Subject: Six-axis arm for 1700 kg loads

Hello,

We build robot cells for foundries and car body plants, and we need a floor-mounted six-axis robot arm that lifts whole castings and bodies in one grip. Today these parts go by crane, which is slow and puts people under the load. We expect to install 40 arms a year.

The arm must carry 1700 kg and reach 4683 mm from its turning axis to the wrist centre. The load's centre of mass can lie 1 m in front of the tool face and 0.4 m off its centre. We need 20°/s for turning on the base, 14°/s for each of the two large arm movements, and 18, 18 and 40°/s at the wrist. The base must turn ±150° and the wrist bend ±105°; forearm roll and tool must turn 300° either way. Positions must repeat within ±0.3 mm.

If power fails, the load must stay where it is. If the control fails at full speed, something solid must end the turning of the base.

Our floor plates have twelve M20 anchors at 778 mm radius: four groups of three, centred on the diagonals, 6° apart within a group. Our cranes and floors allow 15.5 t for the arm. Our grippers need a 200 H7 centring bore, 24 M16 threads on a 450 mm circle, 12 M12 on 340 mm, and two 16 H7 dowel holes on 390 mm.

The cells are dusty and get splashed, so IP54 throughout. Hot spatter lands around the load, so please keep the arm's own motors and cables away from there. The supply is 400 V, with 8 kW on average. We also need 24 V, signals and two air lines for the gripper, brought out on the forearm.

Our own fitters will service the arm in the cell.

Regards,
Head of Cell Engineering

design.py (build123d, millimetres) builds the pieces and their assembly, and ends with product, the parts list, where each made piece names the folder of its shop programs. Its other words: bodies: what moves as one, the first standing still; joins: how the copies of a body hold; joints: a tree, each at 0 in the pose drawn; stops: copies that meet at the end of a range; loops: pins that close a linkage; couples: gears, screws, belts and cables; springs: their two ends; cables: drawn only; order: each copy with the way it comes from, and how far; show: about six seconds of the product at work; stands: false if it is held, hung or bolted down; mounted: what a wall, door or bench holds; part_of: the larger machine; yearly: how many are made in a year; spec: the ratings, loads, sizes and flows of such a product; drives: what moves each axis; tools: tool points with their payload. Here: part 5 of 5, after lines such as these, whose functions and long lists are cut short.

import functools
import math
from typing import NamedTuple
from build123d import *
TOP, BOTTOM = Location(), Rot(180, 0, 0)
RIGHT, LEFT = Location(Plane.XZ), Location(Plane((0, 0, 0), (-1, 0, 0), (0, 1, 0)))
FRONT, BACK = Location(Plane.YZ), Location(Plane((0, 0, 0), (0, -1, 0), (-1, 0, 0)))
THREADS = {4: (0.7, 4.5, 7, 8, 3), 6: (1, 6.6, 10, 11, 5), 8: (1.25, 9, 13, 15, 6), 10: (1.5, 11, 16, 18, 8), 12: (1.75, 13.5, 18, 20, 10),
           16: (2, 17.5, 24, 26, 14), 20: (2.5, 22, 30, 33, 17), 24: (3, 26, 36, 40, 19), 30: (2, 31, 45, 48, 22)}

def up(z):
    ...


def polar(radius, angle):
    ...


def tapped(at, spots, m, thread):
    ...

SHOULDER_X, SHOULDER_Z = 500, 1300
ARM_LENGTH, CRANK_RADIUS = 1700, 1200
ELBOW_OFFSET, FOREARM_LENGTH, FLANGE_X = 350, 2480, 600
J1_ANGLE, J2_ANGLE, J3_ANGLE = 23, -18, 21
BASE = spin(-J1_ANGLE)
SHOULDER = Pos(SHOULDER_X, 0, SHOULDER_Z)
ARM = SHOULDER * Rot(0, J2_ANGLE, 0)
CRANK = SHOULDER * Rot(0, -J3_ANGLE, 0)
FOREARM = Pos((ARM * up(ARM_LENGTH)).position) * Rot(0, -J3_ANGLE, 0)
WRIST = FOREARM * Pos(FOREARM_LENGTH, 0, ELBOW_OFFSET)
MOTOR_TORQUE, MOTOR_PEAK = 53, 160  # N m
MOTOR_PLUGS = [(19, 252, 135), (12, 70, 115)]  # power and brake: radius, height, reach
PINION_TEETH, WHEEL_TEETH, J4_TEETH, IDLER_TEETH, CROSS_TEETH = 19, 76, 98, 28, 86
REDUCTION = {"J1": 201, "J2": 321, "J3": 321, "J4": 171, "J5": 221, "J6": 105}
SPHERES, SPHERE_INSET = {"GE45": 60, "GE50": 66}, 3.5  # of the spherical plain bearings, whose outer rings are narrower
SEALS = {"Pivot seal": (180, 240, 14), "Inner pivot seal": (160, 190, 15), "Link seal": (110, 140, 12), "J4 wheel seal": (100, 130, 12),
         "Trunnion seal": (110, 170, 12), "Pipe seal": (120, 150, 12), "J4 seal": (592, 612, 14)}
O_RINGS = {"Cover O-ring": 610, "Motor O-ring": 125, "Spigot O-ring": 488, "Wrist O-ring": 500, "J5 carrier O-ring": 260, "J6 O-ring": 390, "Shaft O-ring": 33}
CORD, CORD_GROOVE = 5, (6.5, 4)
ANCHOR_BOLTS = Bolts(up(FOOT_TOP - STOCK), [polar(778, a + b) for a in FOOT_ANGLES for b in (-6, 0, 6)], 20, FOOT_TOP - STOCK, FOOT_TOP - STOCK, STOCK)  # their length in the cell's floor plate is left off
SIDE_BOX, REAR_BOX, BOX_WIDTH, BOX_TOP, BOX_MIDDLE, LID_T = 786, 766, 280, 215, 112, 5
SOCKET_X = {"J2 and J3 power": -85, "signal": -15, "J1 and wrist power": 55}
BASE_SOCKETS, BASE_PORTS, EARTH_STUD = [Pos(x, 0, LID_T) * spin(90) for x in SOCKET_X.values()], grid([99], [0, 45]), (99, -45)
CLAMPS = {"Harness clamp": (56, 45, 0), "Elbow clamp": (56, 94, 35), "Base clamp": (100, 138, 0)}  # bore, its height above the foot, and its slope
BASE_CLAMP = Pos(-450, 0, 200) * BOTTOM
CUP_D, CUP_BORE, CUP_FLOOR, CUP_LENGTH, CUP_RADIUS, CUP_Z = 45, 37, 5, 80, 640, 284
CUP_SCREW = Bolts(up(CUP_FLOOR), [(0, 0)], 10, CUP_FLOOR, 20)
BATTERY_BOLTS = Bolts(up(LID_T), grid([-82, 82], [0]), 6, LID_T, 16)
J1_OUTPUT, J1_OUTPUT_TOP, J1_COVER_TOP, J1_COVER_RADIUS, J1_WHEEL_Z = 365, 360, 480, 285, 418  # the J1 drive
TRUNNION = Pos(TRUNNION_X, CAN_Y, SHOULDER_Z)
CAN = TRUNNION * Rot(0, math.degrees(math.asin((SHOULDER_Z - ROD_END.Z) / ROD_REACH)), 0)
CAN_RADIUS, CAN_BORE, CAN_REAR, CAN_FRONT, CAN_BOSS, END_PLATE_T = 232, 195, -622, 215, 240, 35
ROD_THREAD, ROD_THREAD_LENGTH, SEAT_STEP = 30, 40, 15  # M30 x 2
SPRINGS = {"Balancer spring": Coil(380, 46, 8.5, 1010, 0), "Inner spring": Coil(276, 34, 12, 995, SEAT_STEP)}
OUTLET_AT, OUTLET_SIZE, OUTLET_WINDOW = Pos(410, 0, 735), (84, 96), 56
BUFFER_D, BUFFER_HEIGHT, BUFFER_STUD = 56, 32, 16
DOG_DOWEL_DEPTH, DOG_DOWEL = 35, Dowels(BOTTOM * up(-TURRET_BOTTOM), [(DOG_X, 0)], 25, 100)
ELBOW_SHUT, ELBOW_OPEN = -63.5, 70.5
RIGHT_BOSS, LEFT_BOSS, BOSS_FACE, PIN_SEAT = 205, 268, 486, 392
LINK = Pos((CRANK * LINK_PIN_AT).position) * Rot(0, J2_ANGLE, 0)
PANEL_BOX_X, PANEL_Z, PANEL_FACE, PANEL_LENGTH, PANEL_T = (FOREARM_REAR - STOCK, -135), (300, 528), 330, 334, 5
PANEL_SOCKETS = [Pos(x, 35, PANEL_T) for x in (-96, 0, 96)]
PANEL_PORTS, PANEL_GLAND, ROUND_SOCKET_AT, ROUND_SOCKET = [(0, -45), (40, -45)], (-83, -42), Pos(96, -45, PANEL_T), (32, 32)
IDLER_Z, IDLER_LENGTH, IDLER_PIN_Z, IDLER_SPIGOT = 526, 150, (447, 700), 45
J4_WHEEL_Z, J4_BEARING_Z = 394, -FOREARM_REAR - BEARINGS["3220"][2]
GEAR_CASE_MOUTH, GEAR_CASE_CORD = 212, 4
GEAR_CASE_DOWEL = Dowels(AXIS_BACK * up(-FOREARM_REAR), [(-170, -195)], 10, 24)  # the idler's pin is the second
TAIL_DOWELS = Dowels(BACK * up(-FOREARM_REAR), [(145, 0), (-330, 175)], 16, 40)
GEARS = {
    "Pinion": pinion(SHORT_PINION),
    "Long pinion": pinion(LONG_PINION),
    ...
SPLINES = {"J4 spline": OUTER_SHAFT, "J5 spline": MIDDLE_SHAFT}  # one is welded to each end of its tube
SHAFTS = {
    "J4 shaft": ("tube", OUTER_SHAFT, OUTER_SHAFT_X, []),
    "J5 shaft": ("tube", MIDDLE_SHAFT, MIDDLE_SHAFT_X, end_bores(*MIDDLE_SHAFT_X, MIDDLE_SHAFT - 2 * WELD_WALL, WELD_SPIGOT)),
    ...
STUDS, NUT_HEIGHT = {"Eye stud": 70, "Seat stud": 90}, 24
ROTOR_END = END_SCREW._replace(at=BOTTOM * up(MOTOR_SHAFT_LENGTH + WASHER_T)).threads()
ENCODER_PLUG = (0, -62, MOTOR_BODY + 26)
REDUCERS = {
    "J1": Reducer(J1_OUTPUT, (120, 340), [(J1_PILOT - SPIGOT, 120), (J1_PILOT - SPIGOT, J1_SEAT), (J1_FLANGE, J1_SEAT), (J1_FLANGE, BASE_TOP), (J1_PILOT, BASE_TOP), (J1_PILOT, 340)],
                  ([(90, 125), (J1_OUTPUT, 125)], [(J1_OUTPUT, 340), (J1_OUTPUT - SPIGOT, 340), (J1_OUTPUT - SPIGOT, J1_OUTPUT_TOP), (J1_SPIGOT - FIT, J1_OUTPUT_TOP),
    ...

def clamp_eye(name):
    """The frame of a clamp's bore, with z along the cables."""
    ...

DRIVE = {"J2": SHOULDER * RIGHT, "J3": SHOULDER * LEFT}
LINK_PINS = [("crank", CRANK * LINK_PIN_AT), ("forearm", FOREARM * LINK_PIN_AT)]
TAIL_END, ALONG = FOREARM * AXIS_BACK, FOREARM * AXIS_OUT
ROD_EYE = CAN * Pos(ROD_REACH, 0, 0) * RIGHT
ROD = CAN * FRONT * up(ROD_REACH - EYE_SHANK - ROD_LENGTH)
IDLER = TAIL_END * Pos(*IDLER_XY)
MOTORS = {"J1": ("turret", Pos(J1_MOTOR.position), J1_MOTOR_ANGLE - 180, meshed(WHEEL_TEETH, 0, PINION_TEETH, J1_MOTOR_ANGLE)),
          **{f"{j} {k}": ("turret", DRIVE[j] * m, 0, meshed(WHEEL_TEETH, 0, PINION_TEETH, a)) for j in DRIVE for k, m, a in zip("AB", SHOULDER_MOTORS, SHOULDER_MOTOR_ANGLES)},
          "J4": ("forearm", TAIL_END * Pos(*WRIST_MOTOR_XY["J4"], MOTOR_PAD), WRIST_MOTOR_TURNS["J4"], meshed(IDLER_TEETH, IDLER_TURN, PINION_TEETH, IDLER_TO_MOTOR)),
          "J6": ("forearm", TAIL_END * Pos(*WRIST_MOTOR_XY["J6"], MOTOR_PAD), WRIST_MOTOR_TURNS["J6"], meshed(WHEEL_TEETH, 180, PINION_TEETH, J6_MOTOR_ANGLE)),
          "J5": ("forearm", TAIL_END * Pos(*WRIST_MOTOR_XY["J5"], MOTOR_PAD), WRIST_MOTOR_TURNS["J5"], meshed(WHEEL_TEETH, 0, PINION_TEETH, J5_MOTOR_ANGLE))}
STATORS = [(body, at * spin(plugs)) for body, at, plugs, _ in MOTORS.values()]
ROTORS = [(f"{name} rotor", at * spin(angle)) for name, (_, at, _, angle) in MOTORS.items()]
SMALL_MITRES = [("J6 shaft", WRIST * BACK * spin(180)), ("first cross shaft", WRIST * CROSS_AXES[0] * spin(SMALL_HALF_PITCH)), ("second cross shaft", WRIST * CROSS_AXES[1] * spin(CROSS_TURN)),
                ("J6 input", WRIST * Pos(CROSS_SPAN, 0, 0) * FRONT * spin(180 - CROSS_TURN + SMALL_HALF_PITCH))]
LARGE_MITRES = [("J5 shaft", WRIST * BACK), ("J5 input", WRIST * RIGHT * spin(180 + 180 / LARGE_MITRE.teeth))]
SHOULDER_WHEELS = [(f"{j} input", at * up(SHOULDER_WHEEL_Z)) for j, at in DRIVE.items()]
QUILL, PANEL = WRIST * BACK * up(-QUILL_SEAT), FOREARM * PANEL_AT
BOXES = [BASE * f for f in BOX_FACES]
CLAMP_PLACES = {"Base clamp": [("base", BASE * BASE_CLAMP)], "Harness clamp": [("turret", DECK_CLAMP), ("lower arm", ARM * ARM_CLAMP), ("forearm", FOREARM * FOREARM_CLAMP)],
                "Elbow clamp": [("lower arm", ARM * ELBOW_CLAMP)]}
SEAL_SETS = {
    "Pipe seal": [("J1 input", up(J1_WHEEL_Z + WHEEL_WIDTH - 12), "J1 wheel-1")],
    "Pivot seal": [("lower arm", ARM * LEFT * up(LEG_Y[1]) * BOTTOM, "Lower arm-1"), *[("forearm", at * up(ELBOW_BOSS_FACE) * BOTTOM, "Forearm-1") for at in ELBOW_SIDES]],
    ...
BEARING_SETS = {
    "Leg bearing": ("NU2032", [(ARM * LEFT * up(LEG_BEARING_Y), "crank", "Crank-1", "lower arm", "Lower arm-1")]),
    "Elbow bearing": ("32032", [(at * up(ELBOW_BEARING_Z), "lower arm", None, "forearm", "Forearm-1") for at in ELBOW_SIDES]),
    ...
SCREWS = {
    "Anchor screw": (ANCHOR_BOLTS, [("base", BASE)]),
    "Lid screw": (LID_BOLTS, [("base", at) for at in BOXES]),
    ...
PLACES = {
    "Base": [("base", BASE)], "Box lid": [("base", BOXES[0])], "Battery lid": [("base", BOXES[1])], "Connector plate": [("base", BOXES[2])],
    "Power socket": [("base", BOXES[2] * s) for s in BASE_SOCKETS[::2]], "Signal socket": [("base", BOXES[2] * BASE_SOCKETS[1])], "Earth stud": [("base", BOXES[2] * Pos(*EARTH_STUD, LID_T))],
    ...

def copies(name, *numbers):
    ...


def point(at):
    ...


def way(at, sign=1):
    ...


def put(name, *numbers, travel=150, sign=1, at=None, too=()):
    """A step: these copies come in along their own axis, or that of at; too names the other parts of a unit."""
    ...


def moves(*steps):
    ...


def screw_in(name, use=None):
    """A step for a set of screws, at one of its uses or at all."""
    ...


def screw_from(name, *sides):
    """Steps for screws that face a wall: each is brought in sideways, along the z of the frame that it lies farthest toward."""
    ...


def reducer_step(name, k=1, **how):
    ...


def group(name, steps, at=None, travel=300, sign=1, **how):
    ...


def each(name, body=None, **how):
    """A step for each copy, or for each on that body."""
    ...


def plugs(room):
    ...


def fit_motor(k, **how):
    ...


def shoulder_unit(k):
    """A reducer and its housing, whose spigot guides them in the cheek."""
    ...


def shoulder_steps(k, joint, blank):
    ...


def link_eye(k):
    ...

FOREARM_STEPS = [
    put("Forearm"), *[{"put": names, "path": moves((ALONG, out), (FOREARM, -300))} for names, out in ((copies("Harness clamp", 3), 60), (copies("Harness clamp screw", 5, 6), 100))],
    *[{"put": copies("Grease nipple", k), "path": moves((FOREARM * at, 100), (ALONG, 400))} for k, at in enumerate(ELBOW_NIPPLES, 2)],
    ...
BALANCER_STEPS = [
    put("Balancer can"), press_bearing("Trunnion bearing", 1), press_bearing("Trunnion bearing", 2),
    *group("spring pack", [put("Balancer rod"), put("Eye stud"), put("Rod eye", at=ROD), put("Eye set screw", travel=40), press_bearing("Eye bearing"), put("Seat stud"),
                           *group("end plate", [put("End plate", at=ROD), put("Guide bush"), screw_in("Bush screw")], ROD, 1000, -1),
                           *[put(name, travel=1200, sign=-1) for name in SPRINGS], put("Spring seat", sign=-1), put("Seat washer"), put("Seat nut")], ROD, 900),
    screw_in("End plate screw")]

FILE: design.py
ARM_STEPS = [
    put("Lower arm"), *each("Buffer", "lower arm", travel=40), put("Harness clamp", 2, travel=40), screw_in("Harness clamp screw", 2), put("Elbow clamp", travel=200), screw_in("Elbow clamp screw"),
    put("Grease nipple", 1, travel=20), put("Inner pivot seal", 1, sign=-1), put("Leg bearing outer ring", travel=90), put("Bore clip", travel=40), put("Pivot seal", 1, sign=-1),
    *group("crank", [put("Crank"), put("Leg bearing inner ring", sign=-1, travel=90), put("Journal clip", travel=40)], LEFT, 700)]
ORDER = [
    *group("base", [put("Base"), put("Base clamp", travel=220), screw_in("Base clamp screw")], TOP), screw_in("Anchor screw"),
    *each("Crush cup", travel=40), *each("Cup screw", travel=CUP_LENGTH + CUP_SCREW.length), put("Limit switch", travel=60), screw_in("Limit switch screw"),
    reducer_step("J1", travel=300), screw_in("J1 case screw"), put("J1 wheel"), screw_in("J1 wheel screw"), put("Pipe seal"), put("Spigot O-ring", 1),
    put("J1 gear cover"), screw_in("J1 cover screw"), put("Cable pipe", travel=450), screw_in("Pipe screw"), *plugs("J1"),
    *group("turret", [put("Turret"), put("Stop ring", sign=-1), screw_in("Stop ring screw"), put("J1 pointer", sign=-1), screw_in("Pointer screw"), put("Dog dowel"), put("J1 dog", sign=-1), screw_in("Dog screw"),
                      *each("Buffer", "turret", travel=40)], TOP), screw_in("Turret screw"), *fit_motor(1),
    put("Harness clamp", 1), screw_in("Harness clamp screw", 1),
    *[step for k, at in enumerate(DRIVE.values(), 1)
      for step in ({"put": reducer_step("Shoulder", k)["put"], "path": moves((at, -260), (TOP, 1100))}, put("Shoulder housing", k), screw_in("Carrier screw", k))],
    *group("lower arm and crank", ARM_STEPS, TOP, 1400, aside={c: way(at, 10) for k, at in enumerate(DRIVE.values(), 1) for c in shoulder_unit(k)}),
    screw_in("Cheek screw", 1), screw_in("Cheek screw", 2), *screw_from("Arm disc screw", SHOULDER * FRONT, SHOULDER * BACK), *screw_from("Crank disc screw", CRANK * FRONT),
    *shoulder_steps(1, "J2", "Blank plate"), *shoulder_steps(2, "J3", "Left blank plate"),
    *group("balancer", BALANCER_STEPS, path=moves((ROD, -700), (TOP, 900))), put("Outer trunnion pin", travel=200), screw_in("Trunnion screw", 1), put("Inner trunnion pin"), screw_in("Trunnion screw", 2),
    put("Rod pin", travel=280), put("Keeper plate", travel=40), screw_in("Rod pin screw"), screw_in("Keeper screw"), put("Jack plug", travel=40),
    *group("forearm", FOREARM_STEPS, FOREARM, 800), *each("Elbow shim"), *each("Elbow pin", travel=320), screw_in("Elbow pin screw", 1), screw_in("Elbow pin screw", 2),
    *group("link", [put("Link"), *link_eye(1), *link_eye(2), *each("Grease nipple", "link", travel=20)], path=moves((FOREARM, 150), (FOREARM * BACK, 900))),
    put("Lower link pin", travel=350), screw_in("Link pin screw", 1), put("Upper link pin", travel=400), screw_in("Link pin screw", 2), *each("Link sleeve"), screw_in("Sleeve screw", 1), screw_in("Sleeve screw", 2),
    put("Counterweight", at=CRANK * BACK), *screw_from("Counterweight screw", CRANK), *each("Buffer", "crank", travel=40),
    put("Right ballast", at=RIGHT), screw_in("Right ballast screw"), put("Left ballast", at=LEFT), screw_in("Left ballast screw"),
    put("Small elbow cap"), screw_in("Small cap screw"), put("Large elbow cap"), screw_in("Large cap screw"),
    put("Box lid"), screw_in("Lid screw", 1), *group("batteries", [put("Battery case"), put("Cell", at=BOXES[1]), put("Battery lid"), screw_in("Battery case screw")], BOXES[1]), screw_in("Lid screw", 2),
    *group("connector plate", [put("Connector plate"), put("Power socket"), put("Signal socket"), screw_in("Base socket screw"), put("Air port", 3, 4), put("Earth stud")], BOXES[2]), screw_in("Lid screw", 3)]

YELLOW, DARK, BLACK, STEEL = "#ffd900 paint", "#2b2c2e paint", "blackened steel", "steel"
IRON, GEAR_STEEL, PIN_STEEL, SHEET = "ductile iron", "case-hardening steel 16MnCr5", "alloy steel 42CrMo4", "mild steel S235"
MADE = {
    (IRON, YELLOW): ["Turret", "J1 gear cover", "Shoulder housing", "Lower arm", "Crank", "Link", "Balancer can", "Forearm", "Forearm tail", "Wrist gear case", "Wrist body", "Tilting housing", "J5 cover"],
    (IRON, DARK): ["Base"],
    ("cast iron", YELLOW): ["Counterweight", "Right ballast", "Left ballast"],
    (SHEET, YELLOW): ["Stop ring", "J1 pointer", "J1 dog", "Shoulder cover", "Blank plate", "End plate", "Keeper plate", "Forearm panel", "Forearm hatch", "Oval cover"],
    (SHEET, DARK): ["Box lid", "Battery lid", "Connector plate", "Crush cup"],
    (SHEET, "black paint"): ["Small elbow cap", "Large elbow cap", "Left blank plate"],
    ("steel DC01", STEEL): ["Elbow shim"],
    ("rubber NBR", "black rubber"): ["Oval gasket"],
    (GEAR_STEEL, STEEL): [*GEARS, "Large mitre gear", "Small mitre gear"],
    (PIN_STEEL, BLACK): ["Elbow pin", "Lower link pin", "Upper link pin", "Link sleeve", "Link spacer", "Outer trunnion pin", "Inner trunnion pin", "Rod pin", "Idler pin", "Rod eye"],
    (PIN_STEEL, STEEL): [*SPLINES, "J6 shaft", "Cross shaft"],
    ("structural steel S355", STEEL): ["J4 shaft", "J5 shaft"],
    ("steel C45", BLACK): ["Shaft washer", "Hub washer", "Spring seat", "Bevel quill", "Cross cartridge", "Cable pipe", "Tool flange"],
    ("hardened shaft steel", "chrome"): ["Balancer rod"],
    ("phosphor bronze", "bronze"): ["Guide bush"],
    ("acetal (POM)", "white plastic"): ["Steady bush"],
    ("spring steel", BLACK): [*SPRINGS],
}
SAME_SHAPE = {"Left blank plate": "Blank plate"}


def threads(holes):
    return [{"male": False, "d": h.d, "pitch": THREADS[h.d][0], "from": point(h.at), "to": point(h.at * up(-h.thread))} for h in holes if h.thread]


def male(m, length):
    return [{"male": True, "d": m, "pitch": THREADS[m][0], "from": [0, 0, 0], "to": [0, 0, -length]}]


def unit(name, finish, material, grams, **more):
    return {"bought": name, "finish": finish, "material": material, "grams": grams, **more}


MOTOR_NAME = "AC servo motor 174 frame 400 V 53 Nm 3000 rpm 14 kW with 90 V brake and absolute encoder"
REDUCER_NAMES = {"J1": "hollow cycloidal reducer 201:1 38 kNm, with tapered roller main bearings for 350 kNm tilting and 300 kN thrust",
                 "Shoulder": "cycloidal reducer 321:1 120 kNm", "J4": "hollow cycloidal reducer 171:1 37 kNm", "J5": "cycloidal reducer 221:1 37 kNm", "J6": "cycloidal reducer 105:1 18 kNm"}
BEARING_NAMES = {"32032": "tapered roller bearing 32032", "32018": "tapered roller bearing 32018", "NU2032": "cylindrical roller bearing NU2032", "3220": "double-row angular contact bearing 3220",
                 **{size: f"sealed maintenance-free spherical plain bearing {size}-2RS" for size in SPHERES}, **{size: f"double-row angular contact bearing {size}-2RS" for size in ("3215", "3218")},
                 **{size: f"ball bearing {size}-2RS" for size in ("6010", "6012", "6022")}}
BOUGHT = {
    "Motor": unit(MOTOR_NAME, "black paint", "steel", 29000), "Rotor": unit(MOTOR_NAME, STEEL, "steel", 12000, threads=threads(ROTOR_END)), "Encoder": unit(MOTOR_NAME, "#d81e1e plastic", "PBT-GF30", 600),
    **{f"{n} reducer {part}": unit(REDUCER_NAMES[n], finish, "steel", grams, threads=threads(holes)) for n, r in REDUCERS.items()
       for part, finish, grams, holes in zip(("case", "carrier", "input"), (BLACK, BLACK, STEEL), r.grams, (r.case_holes, r.carrier_holes, r.shaft_holes))},
    **{f"{name} {part} ring": {"bought": BEARING_NAMES[size], "finish": STEEL, "material": "bearing steel 100Cr6"} for name, (size, _) in BEARING_SETS.items() for part in ("inner", "outer")},
    **{name: {"bought": f"ISO4762 M{b.m}x{b.length} 12.9", "finish": BLACK} for name, (b, _) in SCREWS.items()},
    "Anchor screw": unit("floor anchor screw M20, the part above the floor", BLACK, "steel", 200, threads=male(20, ANCHOR_BOLTS.length), hosted=True),
    **{name: {"bought": "radial shaft seal {} x {} x {}".format(*size), "finish": "black rubber", "material": "rubber NBR"} for name, size in SEALS.items()},
    **{name: {"bought": f"ORING {bore}x{CORD}", "material": "rubber NBR"} for name, bore in O_RINGS.items()},
    "Journal clip": unit("circlip DIN 5417 SP 160", BLACK, "spring steel", 80, flexible=True),
    "Bore clip": unit("circlip without lugs 240 x 2.5, internal", BLACK, "spring steel", 100, flexible=True),
    "Gear case cord": unit(f"O-ring cord {GEAR_CASE_CORD} mm, vulcanised endless", "black rubber", "rubber NBR", 25),
    **{name: {"bought": f"ISO2338 {d.d}x{d.length}"} for name, d in (("Tail dowel", TAIL_DOWELS), ("Gear case dowel", GEAR_CASE_DOWEL))},
    "Tail diamond pin": unit(f"hardened and ground diamond dowel pin {TAIL_DOWELS.d} r6 x {TAIL_DOWELS.length}", STEEL, "steel", 45),
    "Dog dowel": unit(f"hardened dowel pin ISO 8734 {DOG_DOWEL.d} m6 x {DOG_DOWEL.length}", STEEL, "steel", 385),
    **{name: unit(f"stud M30x2 x {length}, class 10.9", BLACK, "steel", 5.5 * length, threads=male(ROD_THREAD, length)) for name, length in STUDS.items()},
    "Eye set screw": {"bought": "ISO4026 M12x20"}, "Seat washer": unit("hardened washer 31 x 56 x 4", BLACK, "steel", 55),
    "Seat nut": unit("all-metal lock nut M30x2, class 10", BLACK, "steel", 220, threads=threads(tapped(up(NUT_HEIGHT), [(0, 0)], ROD_THREAD, NUT_HEIGHT))),
    "Buffer": unit("rubber buffer 56 x 32 with M10 stud", "black rubber", "rubber NR", 130, threads=male(10, BUFFER_STUD)),
    "Grease plug": unit("screw plug DIN 908 M12 with sealing ring", BLACK, "steel", 15, threads=male(12, 12)),
    "Jack plug": unit("screw plug M24 with sealing ring", BLACK, "steel", 55, threads=male(24, 12)),
    "Grease nipple": unit("grease nipple DIN 71412 A M6", "zinc steel", "steel", 3, threads=male(6, 5.5)),
    "Air port": unit("push-in air fitting M12", "nickel", "brass", 30, threads=male(12, 9)),
    "Power socket": unit("keyed heavy-duty connector socket, size 24B, 12 poles and earth, 1000 V 70 A", "grey paint", "aluminium", 450),
    "Signal socket": unit("keyed heavy-duty connector socket, size 24B, 108 poles and earth, 250 V 10 A", "grey paint", "aluminium", 350),
    "Earth stud": unit("earth stud M10 with nuts and toothed washers", "nickel", "brass", 50, threads=male(10, 25)),
    "Panel socket": unit("keyed heavy-duty connector socket, size 6B, 250 V 10 A", "#9aa39a paint", "aluminium", 160),
    "Round socket": unit("keyed round flange socket for the tool's bus, 60 V 4 A", "#2456b0 plastic", "PA6", 40),
    **{name: unit(f"rubber-lined split cable clamp {bore} on a foot {height} high", "black plastic", "PA6", 2 * bore + height) for name, (bore, height, _) in CLAMPS.items()},
    "Cable outlet": unit("cable entry frame with strain relief", "black plastic", "PA6", 90),
    "Limit switch": unit("safety position switch with roller plunger, positively opening, IP67, with M12 plug", "black plastic", "PBT-GF30", 90),
    "Grommet": unit("cable grommet 56", "black rubber", "rubber EPDM", 12),
    "Battery case": unit("battery holder for 4 D cells 6 V", "black plastic", "ABS", 150, threads=threads(BATTERY_BOLTS.threads())),
    "Cell": unit("alkaline cell LR20 1.5 V", "nickel", "steel", 140),
}


# Supply rails, all from the cabinet through the three keyed sockets at the rear of the base:
#   400 V, 60 A peak: one servo amplifier to each of the eight motors, by a screened 4 x 6 mm2 lead, four motors to each 70 A power socket; J2 and J3 run as tandem pairs.
#   Protective earth: from the cabinet to the stud on the connector plate, from there to both power sockets' frames, and by each lead's fourth core to its motor and casting.
#   90 V DC, 0.5 A to each brake, from the safety board's brake outputs through the signal socket, by a 2 x 1 mm2 lead; the brakes close without current.
#   5 V, 0.3 A and a serial link to each encoder, from its amplifier through the signal socket, by a screened 4-pair lead.
#   6 V from four D cells in the left box keeps the counts of all eight encoders; it joins their leads at the signal socket.
#   24 V, 3 A and signals for the user's tool, from the signal socket to the four sockets of the forearm panel; two 7 mm air hoses run beside them from fitting to fitting.
#   The stop buttons on cabinet and pendant, and J1's limit switch by its own lead from the cabinet, open both contactors of the 400 V rail and the brake outputs.
# Clamps in the base, on the turret, at both ends of the lower arm and in the forearm hold the harness, so that J1 and the elbow twist it and J2 bends its loop.
POWER_LEAD, THIN_LEAD = 14, 7

def spot(body, frame, at, heading):
    """A point of a cable's way and its direction there, both given in that frame."""
    return body, (frame * Pos(*at)).position, ((frame * Pos(*heading)).position - frame.position).normalized()


def strands(trunk, offsets):
    """Ways that run side by side along a trunk, each at its offset (radius, angle)."""
    side, ways = Plane((0, 0, 0), z_dir=trunk[0][2]).x_dir, [[] for _ in offsets]
    for (body, at, heading), (_, _, before) in zip(trunk, trunk[:1] + trunk):
        side -= (before + heading) * (side.dot(heading) / (1 + before.dot(heading)))
        for points, offset in zip(ways, offsets):
            u, v = polar(*offset)
            points.append((body, at + side * u + heading.cross(side) * v, heading))
    return ways


def cable(d, points, finish="black rubber"):
    return {"d": d, "finish": finish, "through": [[body, [round(v, 1) for v in at], [round(v, 3) for v in heading]] for body, at, heading in points]}


def inlet(xy, depth=18):
    """The way out of the back of a socket or fitting on the connector plate."""
    return [spot("base", BOXES[2], (*xy, LID_T - z), (0, 0, -1)) for z in (depth, depth + 40)]


def power_inlet(k):
    socket, motors = ("J2 and J3 power", (2, 3, 4, 5)) if 2 <= k <= 5 else ("J1 and wrist power", (1, 6, 7, 8))
    return inlet((SOCKET_X[socket], 24 * motors.index(k) - 36))


def signal_inlet(k):
    return inlet((SOCKET_X["signal"] + 10 * (k % 3 - 1), 15 * (k // 3 - 3)))


def through(name, k, sign=1):
    """Straight through a clamp."""
    body, at = CLAMP_PLACES[name][k - 1]
    return [spot(body, at * clamp_eye(name), (0, 0, sign * z), (0, 0, sign)) for z in (-15, 15)]


def from_base(x, y):
    """Through the base's clamp, under the J1 reducer and up its pipe, at that place in the bore."""
    clamp, low = (BASE_CLAMP * clamp_eye("Base clamp")).position, 47 - 0.8 * x
    return [spot("base", BASE, (clamp.X - 140, y, clamp.Z - x + 42), (1, 0, -0.3)), *[spot("base", BASE, (clamp.X + s, y, clamp.Z - x), (1, 0, 0)) for s in (-15, 15)],
            spot("base", BASE, (x + low - 130, y, low), (1, 0, 0)), spot("base", BASE, (x, y, 130), (0, 0, 1)), spot("turret", BASE, (x, y, J1_COVER_TOP + 30), (0, 0, 1))]


def motor_leads(trunk, numbers):
    """Power, brake and encoder leads of those motors: from their sockets, together along the trunk, then each to its plug."""
    n = len(numbers)
    thick, thin = {1: (0, 10.6), 2: (7, 11.5), 3: (8.1, 15.5)}[n]
    gap = math.degrees(math.asin(3.6 / thin))
    ends = [(POWER_LEAD, -MOTOR_PLUGS[0][2], MOTOR_PLUGS[0][1]), (THIN_LEAD, -MOTOR_PLUGS[1][2], MOTOR_PLUGS[1][1]), (THIN_LEAD, *ENCODER_PLUG[1:])]
    out = []
    for i, k in enumerate(numbers):
        body, face = STATORS[k - 1]
        ways = strands(trunk, [(thick, 360 * i / n), (thin, 360 * (i + 0.5) / n - gap), (thin, 360 * (i + 0.5) / n + gap)])
        out += [cable(d, [*start, *points, spot(body, face, (0, y - 15, z), (0, 1, 0)), spot(body, face, (0, y, z), (0, 1, 0))])
                for start, points, (d, y, z) in zip((power_inlet(k), signal_inlet(2 * k - 2), signal_inlet(2 * k - 1)), ways, ends)]
    return out


def shoulder_trunk(side, pipe):
    """To one cheek: side is -1 on the right and 1 on the left."""
    x, z = OUTLET_AT.position.X, OUTLET_AT.position.Z
    return [*from_base(*pipe), spot("turret", TOP, (130, side * 70, 690), (1, side * 0.5, 0.3)), spot("turret", TOP, (x, side * 480, z), (0, side, 0)),
            spot("turret", TOP, (x, side * 660, z), (0, side, 0)), spot("turret", TOP, (SHOULDER_X - 30, side * 810, 860), (0.3, side * 0.5, 1))]


GLAND = PANEL * Pos(*PANEL_GLAND)
# The loop at J2 bows out along the axis; it leaves 640 between the clamps, where J2 = -60 needs 560 with bends of 100
J2_LOOP = [spot("turret", TOP, (355, -55, 1030), (1.1, -0.9, 1))]
ARM_TRUNK = [*from_base(-19, 0), spot("turret", TOP, (170, 15, 680), (1, 0.15, 0.25)), *through("Harness clamp", 1), *J2_LOOP,
             *through("Harness clamp", 2), spot("lower arm", ARM, (150, 110, 500), (0, 0.2, 1)), spot("lower arm", ARM, (130, 360, 1150), (-0.1, 0.15, 1)),
             spot("lower arm", ARM, (30, 372, 1380), (-0.3, 0.1, 1)), *through("Elbow clamp", 1), spot("lower arm", ARM, (0, 452, ARM_LENGTH - 100), (0, 0, 1)), spot("lower arm", ARM, (0, 452, ARM_LENGTH - 60), (0, 0, 1)),
             spot("lower arm", ARM, (0, PIN_SEAT, ARM_LENGTH), (0, -1, 0)), spot("forearm", FOREARM, (0, 170, 0), (0, -1, 0)), spot("forearm", FOREARM, (-110, 72, -22), (-1, -0.1, -0.15)),
             spot("forearm", FOREARM, (-300, 62, -48), (-1, -0.1, 0)), *through("Harness clamp", 3), spot("forearm", FOREARM, (-380, -122, 265), (0, -0.1, 1)), spot("forearm", GLAND, (0, 0, -120), (0, 0, 1))]
WRIST_TRUNK = [*ARM_TRUNK, spot("forearm", GLAND, (0, 0, 25), (0, 0, 1)), spot("forearm", TAIL_END, (455, 40, 500), (0.1, 0, 1)), spot("forearm", TAIL_END, (455, 55, 700), (0, 0.1, 1)),
               spot("forearm", TAIL_END, (340, 150, 830), (-1, 0.2, 0.1))]
# the user's lines: where each starts, its socket or fitting on the panel, how far that reaches in, and its colour
USER_LINES = [*[(signal_inlet(2 * len(MOTORS) + k), at, 18, "black rubber") for k, at in enumerate([*PANEL_SOCKETS, ROUND_SOCKET_AT])],
              *[(inlet(start, 9), Pos(*end, PANEL_T), 9, "blue plastic") for start, end in zip(BASE_PORTS, PANEL_PORTS)]]
CABLES = [
    *motor_leads([*from_base(12, -32), spot("turret", TOP, (120, -170, 600), (0.3, -1, 0.2))], [1]),
    *motor_leads(shoulder_trunk(-1, (33, -4)), [2, 3]), *motor_leads(shoulder_trunk(1, (16, 29)), [4, 5]), *motor_leads(WRIST_TRUNK, [6, 7, 8]),
    *[cable(THIN_LEAD, [*start, *points, spot("forearm", PANEL * at, (0, 0, -depth), (0, 0, 1))], finish)
      for points, (start, at, depth, finish) in zip(strands(ARM_TRUNK[:-1], [(23, 18 * k) for k in range(len(USER_LINES))]), USER_LINES)],
    cable(5, [*signal_inlet(20), spot("base", BASE, (-520, 80, 70), (1, 0.6, -0.3)), spot("base", BASE, (-60, 440, 70), (0.5, 1, 0.1)), spot("base", BOXES[1], (0, 0, -40), (0, 0, 1))]),
    *[cable(6, [*inlet(EARTH_STUD, 25), spot("base", BOXES[2], (x, -50, LID_T - 18), (0, 0, 1))], "#9acd32 plastic") for name, x in SOCKET_X.items() if name != "signal"]]


def hinge(name, on, moves_, at, **more):
    return {"name": name, "type": "hinge", "on": on, "moves": moves_, "at": point(at), "axis": way(at), **more}


def couple(follows, drive, ratio, *between, **more):
    return {"follows": follows, "drive": drive, "ratio": ratio, "between": list(between), **more}


SPUR_RATIO, EFFICIENCY = WHEEL_TEETH / PINION_TEETH, 0.8
RATIO = {j: r * (J4_TEETH / PINION_TEETH if j == "J4" else SPUR_RATIO) for j, r in REDUCTION.items()}


def drive(joint, k, speed, motors=1, **more):
    gain = motors * RATIO[joint] * EFFICIENCY
    return {"joint": joint, "by": [f"Motor-{k}", f"Rotor-{k}"], "rated": round(MOTOR_TORQUE * gain), "peak": round(min(MOTOR_PEAK, 2.5 * MOTOR_TORQUE) * gain), "speed": speed, "brake": True, **more}


product = {
    "name": "Six-axis heavy-payload robot, 1700 kg",
    "yearly": 40,
    "pieces": {**{name: {"folder": SAME_SHAPE.get(name, name).lower().replace(" ", "_"), "material": material, "finish": finish, **({"threads": threads(SHAFTS[name][3])} if name in SHAFTS else {})}
                  for (material, finish), names in MADE.items() for name in names}, **BOUGHT},
    "bodies": {body: [f"{name}-{k + 1}" for name, places in PLACES.items() for k, (b, _) in enumerate(places) if b == body] for body in dict.fromkeys(b for places in PLACES.values() for b, _ in places)},
    "joins": [*[[f"{name} {part} ring-{k + 1}", seat, "press"] for name, (_, sets) in BEARING_SETS.items() for k, b in enumerate(sets) for part, seat in (("inner", b[2]), ("outer", b[4])) if seat],
              *[[f"{name}-{k + 1}", seat, "press"] for name, seals in SEAL_SETS.items() for k, (_, _, seat) in enumerate(seals)],
              *[[c, "Forearm-1", "press"] for c in copies("Tail dowel") + copies("Tail diamond pin") + copies("Gear case dowel")], ["Dog dowel-1", "Turret-1", "press"], ["Steady bush-1", "J6 shaft-1", "press"],
              *[[c, f"{joint} shaft-1", "weld"] for joint in ("J4", "J5") for c in copies(f"{joint} spline")]],
    "joints": [
        hinge("J1", "base", "turret", TOP, range=[-155 - J1_ANGLE, 155 - J1_ANGLE]),
        hinge("J2", "turret", "lower arm", SHOULDER * LEFT, range=[-60 - J2_ANGLE, 100 - J2_ANGLE], after={"J3": -17.5 - J3_ANGLE}),
        hinge("J3", "turret", "crank", SHOULDER * RIGHT, range=[-130 - J3_ANGLE, 35 - J3_ANGLE], after={"J2": 50 - J2_ANGLE}),
        hinge("elbow", "lower arm", "forearm", FOREARM * RIGHT, range=[limit - J2_ANGLE - J3_ANGLE for limit in (ELBOW_SHUT, ELBOW_OPEN)]),
        hinge("link foot", "crank", "link", LINK * RIGHT), hinge("trunnion", "turret", "can", TRUNNION * RIGHT),
        {"name": "balancer stroke", "type": "slide", "on": "can", "moves": "rod", "at": point(CAN), "axis": way(ROD), "range": [-60, 140]},
        hinge("J4", "forearm", "wrist", WRIST * FRONT, range=[-360, 360]), hinge("J5", "wrist", "tilt", WRIST * RIGHT, range=[-120, 120]), hinge("J6", "tilt", "flange", WRIST * FRONT * up(FLANGE_X), range=[-360, 360]),
        hinge("J1 input", "turret", "J1 input", up(J1_WHEEL_Z)), *[hinge(b, "turret", b, at) for b, at in SHOULDER_WHEELS],
        *[hinge(b, on, b, at) for (b, at), (on, _) in zip(ROTORS, STATORS)], hinge("idler", "forearm", "idler", IDLER * up(IDLER_Z)), hinge("J4 shaft", "forearm", "J4 shaft", TAIL_END * up(J4_WHEEL_Z)),
        *[hinge(b, "wrist", b, at) for b, at in (*LARGE_MITRES, *SMALL_MITRES[:1])], *[hinge(b, "tilt", b, at) for b, at in SMALL_MITRES[1:]]],
    "stops": [{"joint": "elbow", "at": limit - J2_ANGLE - J3_ANGLE, "between": pair} for limit, pair in ((ELBOW_SHUT, ["Buffer-18", "Lower arm-1"]), (ELBOW_OPEN, ["Forearm tail-1", "Buffer-15"]))],
    "loops": [{"between": ["link", "forearm"], "at": point(LINK_PINS[1][1]), "axis": [0, 1, 0]}, {"between": ["rod", "lower arm"], "at": point(ROD_EYE), "axis": [0, 1, 0]}],
    "couples": [
        couple("J1 input", "J1", -REDUCTION["J1"], "J1 reducer input-1", "J1 reducer carrier-1", unit=True), couple("J1 rotor", "J1 input", -SPUR_RATIO, "Pinion-1", "J1 wheel-1"),
        *[couple(f"{j} input", j, REDUCTION[j], f"Shoulder reducer input-{k + 1}", f"Shoulder reducer case-{k + 1}", unit=True) for k, j in enumerate(DRIVE)],
        *[couple(f"{j} {m} rotor", f"{j} input", -SPUR_RATIO, f"Pinion-{2 * k + i + 2}", f"Shoulder wheel-{k + 1}") for k, j in enumerate(DRIVE) for i, m in enumerate("AB")],
        couple("J4 shaft", "J4", REDUCTION["J4"], "J4 reducer input-1", "J4 reducer case-1", unit=True), couple("idler", "J4 shaft", -J4_TEETH / IDLER_TEETH, "Idler-1", "J4 wheel-1"),
        couple("J4 rotor", "idler", -IDLER_TEETH / PINION_TEETH, "Pinion-6", "Idler-1"),
        couple("J5 input", "J5", -REDUCTION["J5"], "J5 reducer input-1", "J5 reducer case-1", unit=True), couple("J5 shaft", "J5 input", -1, "Large mitre gear-1", "Large mitre gear-2"),
        couple("J5 rotor", "J5 shaft", -SPUR_RATIO, "Long pinion-1", "J5 wheel-1"),
        couple("J6 input", "J6", REDUCTION["J6"], "J6 reducer input-1", "J6 reducer carrier-1", unit=True), couple("second cross shaft", "J6 input", -1, "Small mitre gear-3", "Small mitre gear-4"),
        couple("first cross shaft", "second cross shaft", -1, "Cross wheel-1", "Cross wheel-2"), couple("J6 shaft", "first cross shaft", -1, "Small mitre gear-1", "Small mitre gear-2"),
        couple("J6 rotor", "J6 shaft", -SPUR_RATIO, "Pinion-7", "J6 wheel-1")],
    "springs": [{"copy": f"{name}-1", "from": ["rod", point(PLACES[name][0][1])], "to": ["can", point(CAN * FRONT * up(CAN_FRONT - 5))]} for name in SPRINGS],
    "drives": [drive("J1", 1, 20), drive("J2", 2, 14, 2), drive("J3", 4, 14, 2), drive("J4", 6, 18), drive("J5", 8, 18, **{"with": "J4"}), drive("J6", 7, 40, **{"with": "J5"})],
    "tools": [{"on": "Tool flange-1", "at": point(WRIST * FRONT * up(FLANGE_X)), "payload_kg": 1700}],
    "cables": CABLES,
    "order": ORDER,
    "show": [{"move": {"J1": -45, "J2": 45, "J3": -60, "J5": -50}, "seconds": 1.8},
             {"move": {"J2": 10, "J3": -25, "J5": 5, "J6": 90}, "seconds": 1.2},
             {"move": {"J1": 125, "J2": 30, "J3": -10, "J4": 90, "J5": 60, "J6": 180}, "seconds": 2},
             {"move": {"J1": 0, "J2": 0, "J3": 0, "J4": 0, "J5": 0, "J6": 0}, "seconds": 1.8}],
    "stands": False, "mounted": ["Base-1"], "part_of": "robot cell",
    "spec": {"grams": 12500000, "volts": 400, "watts": 8000, "ip": 54},
}
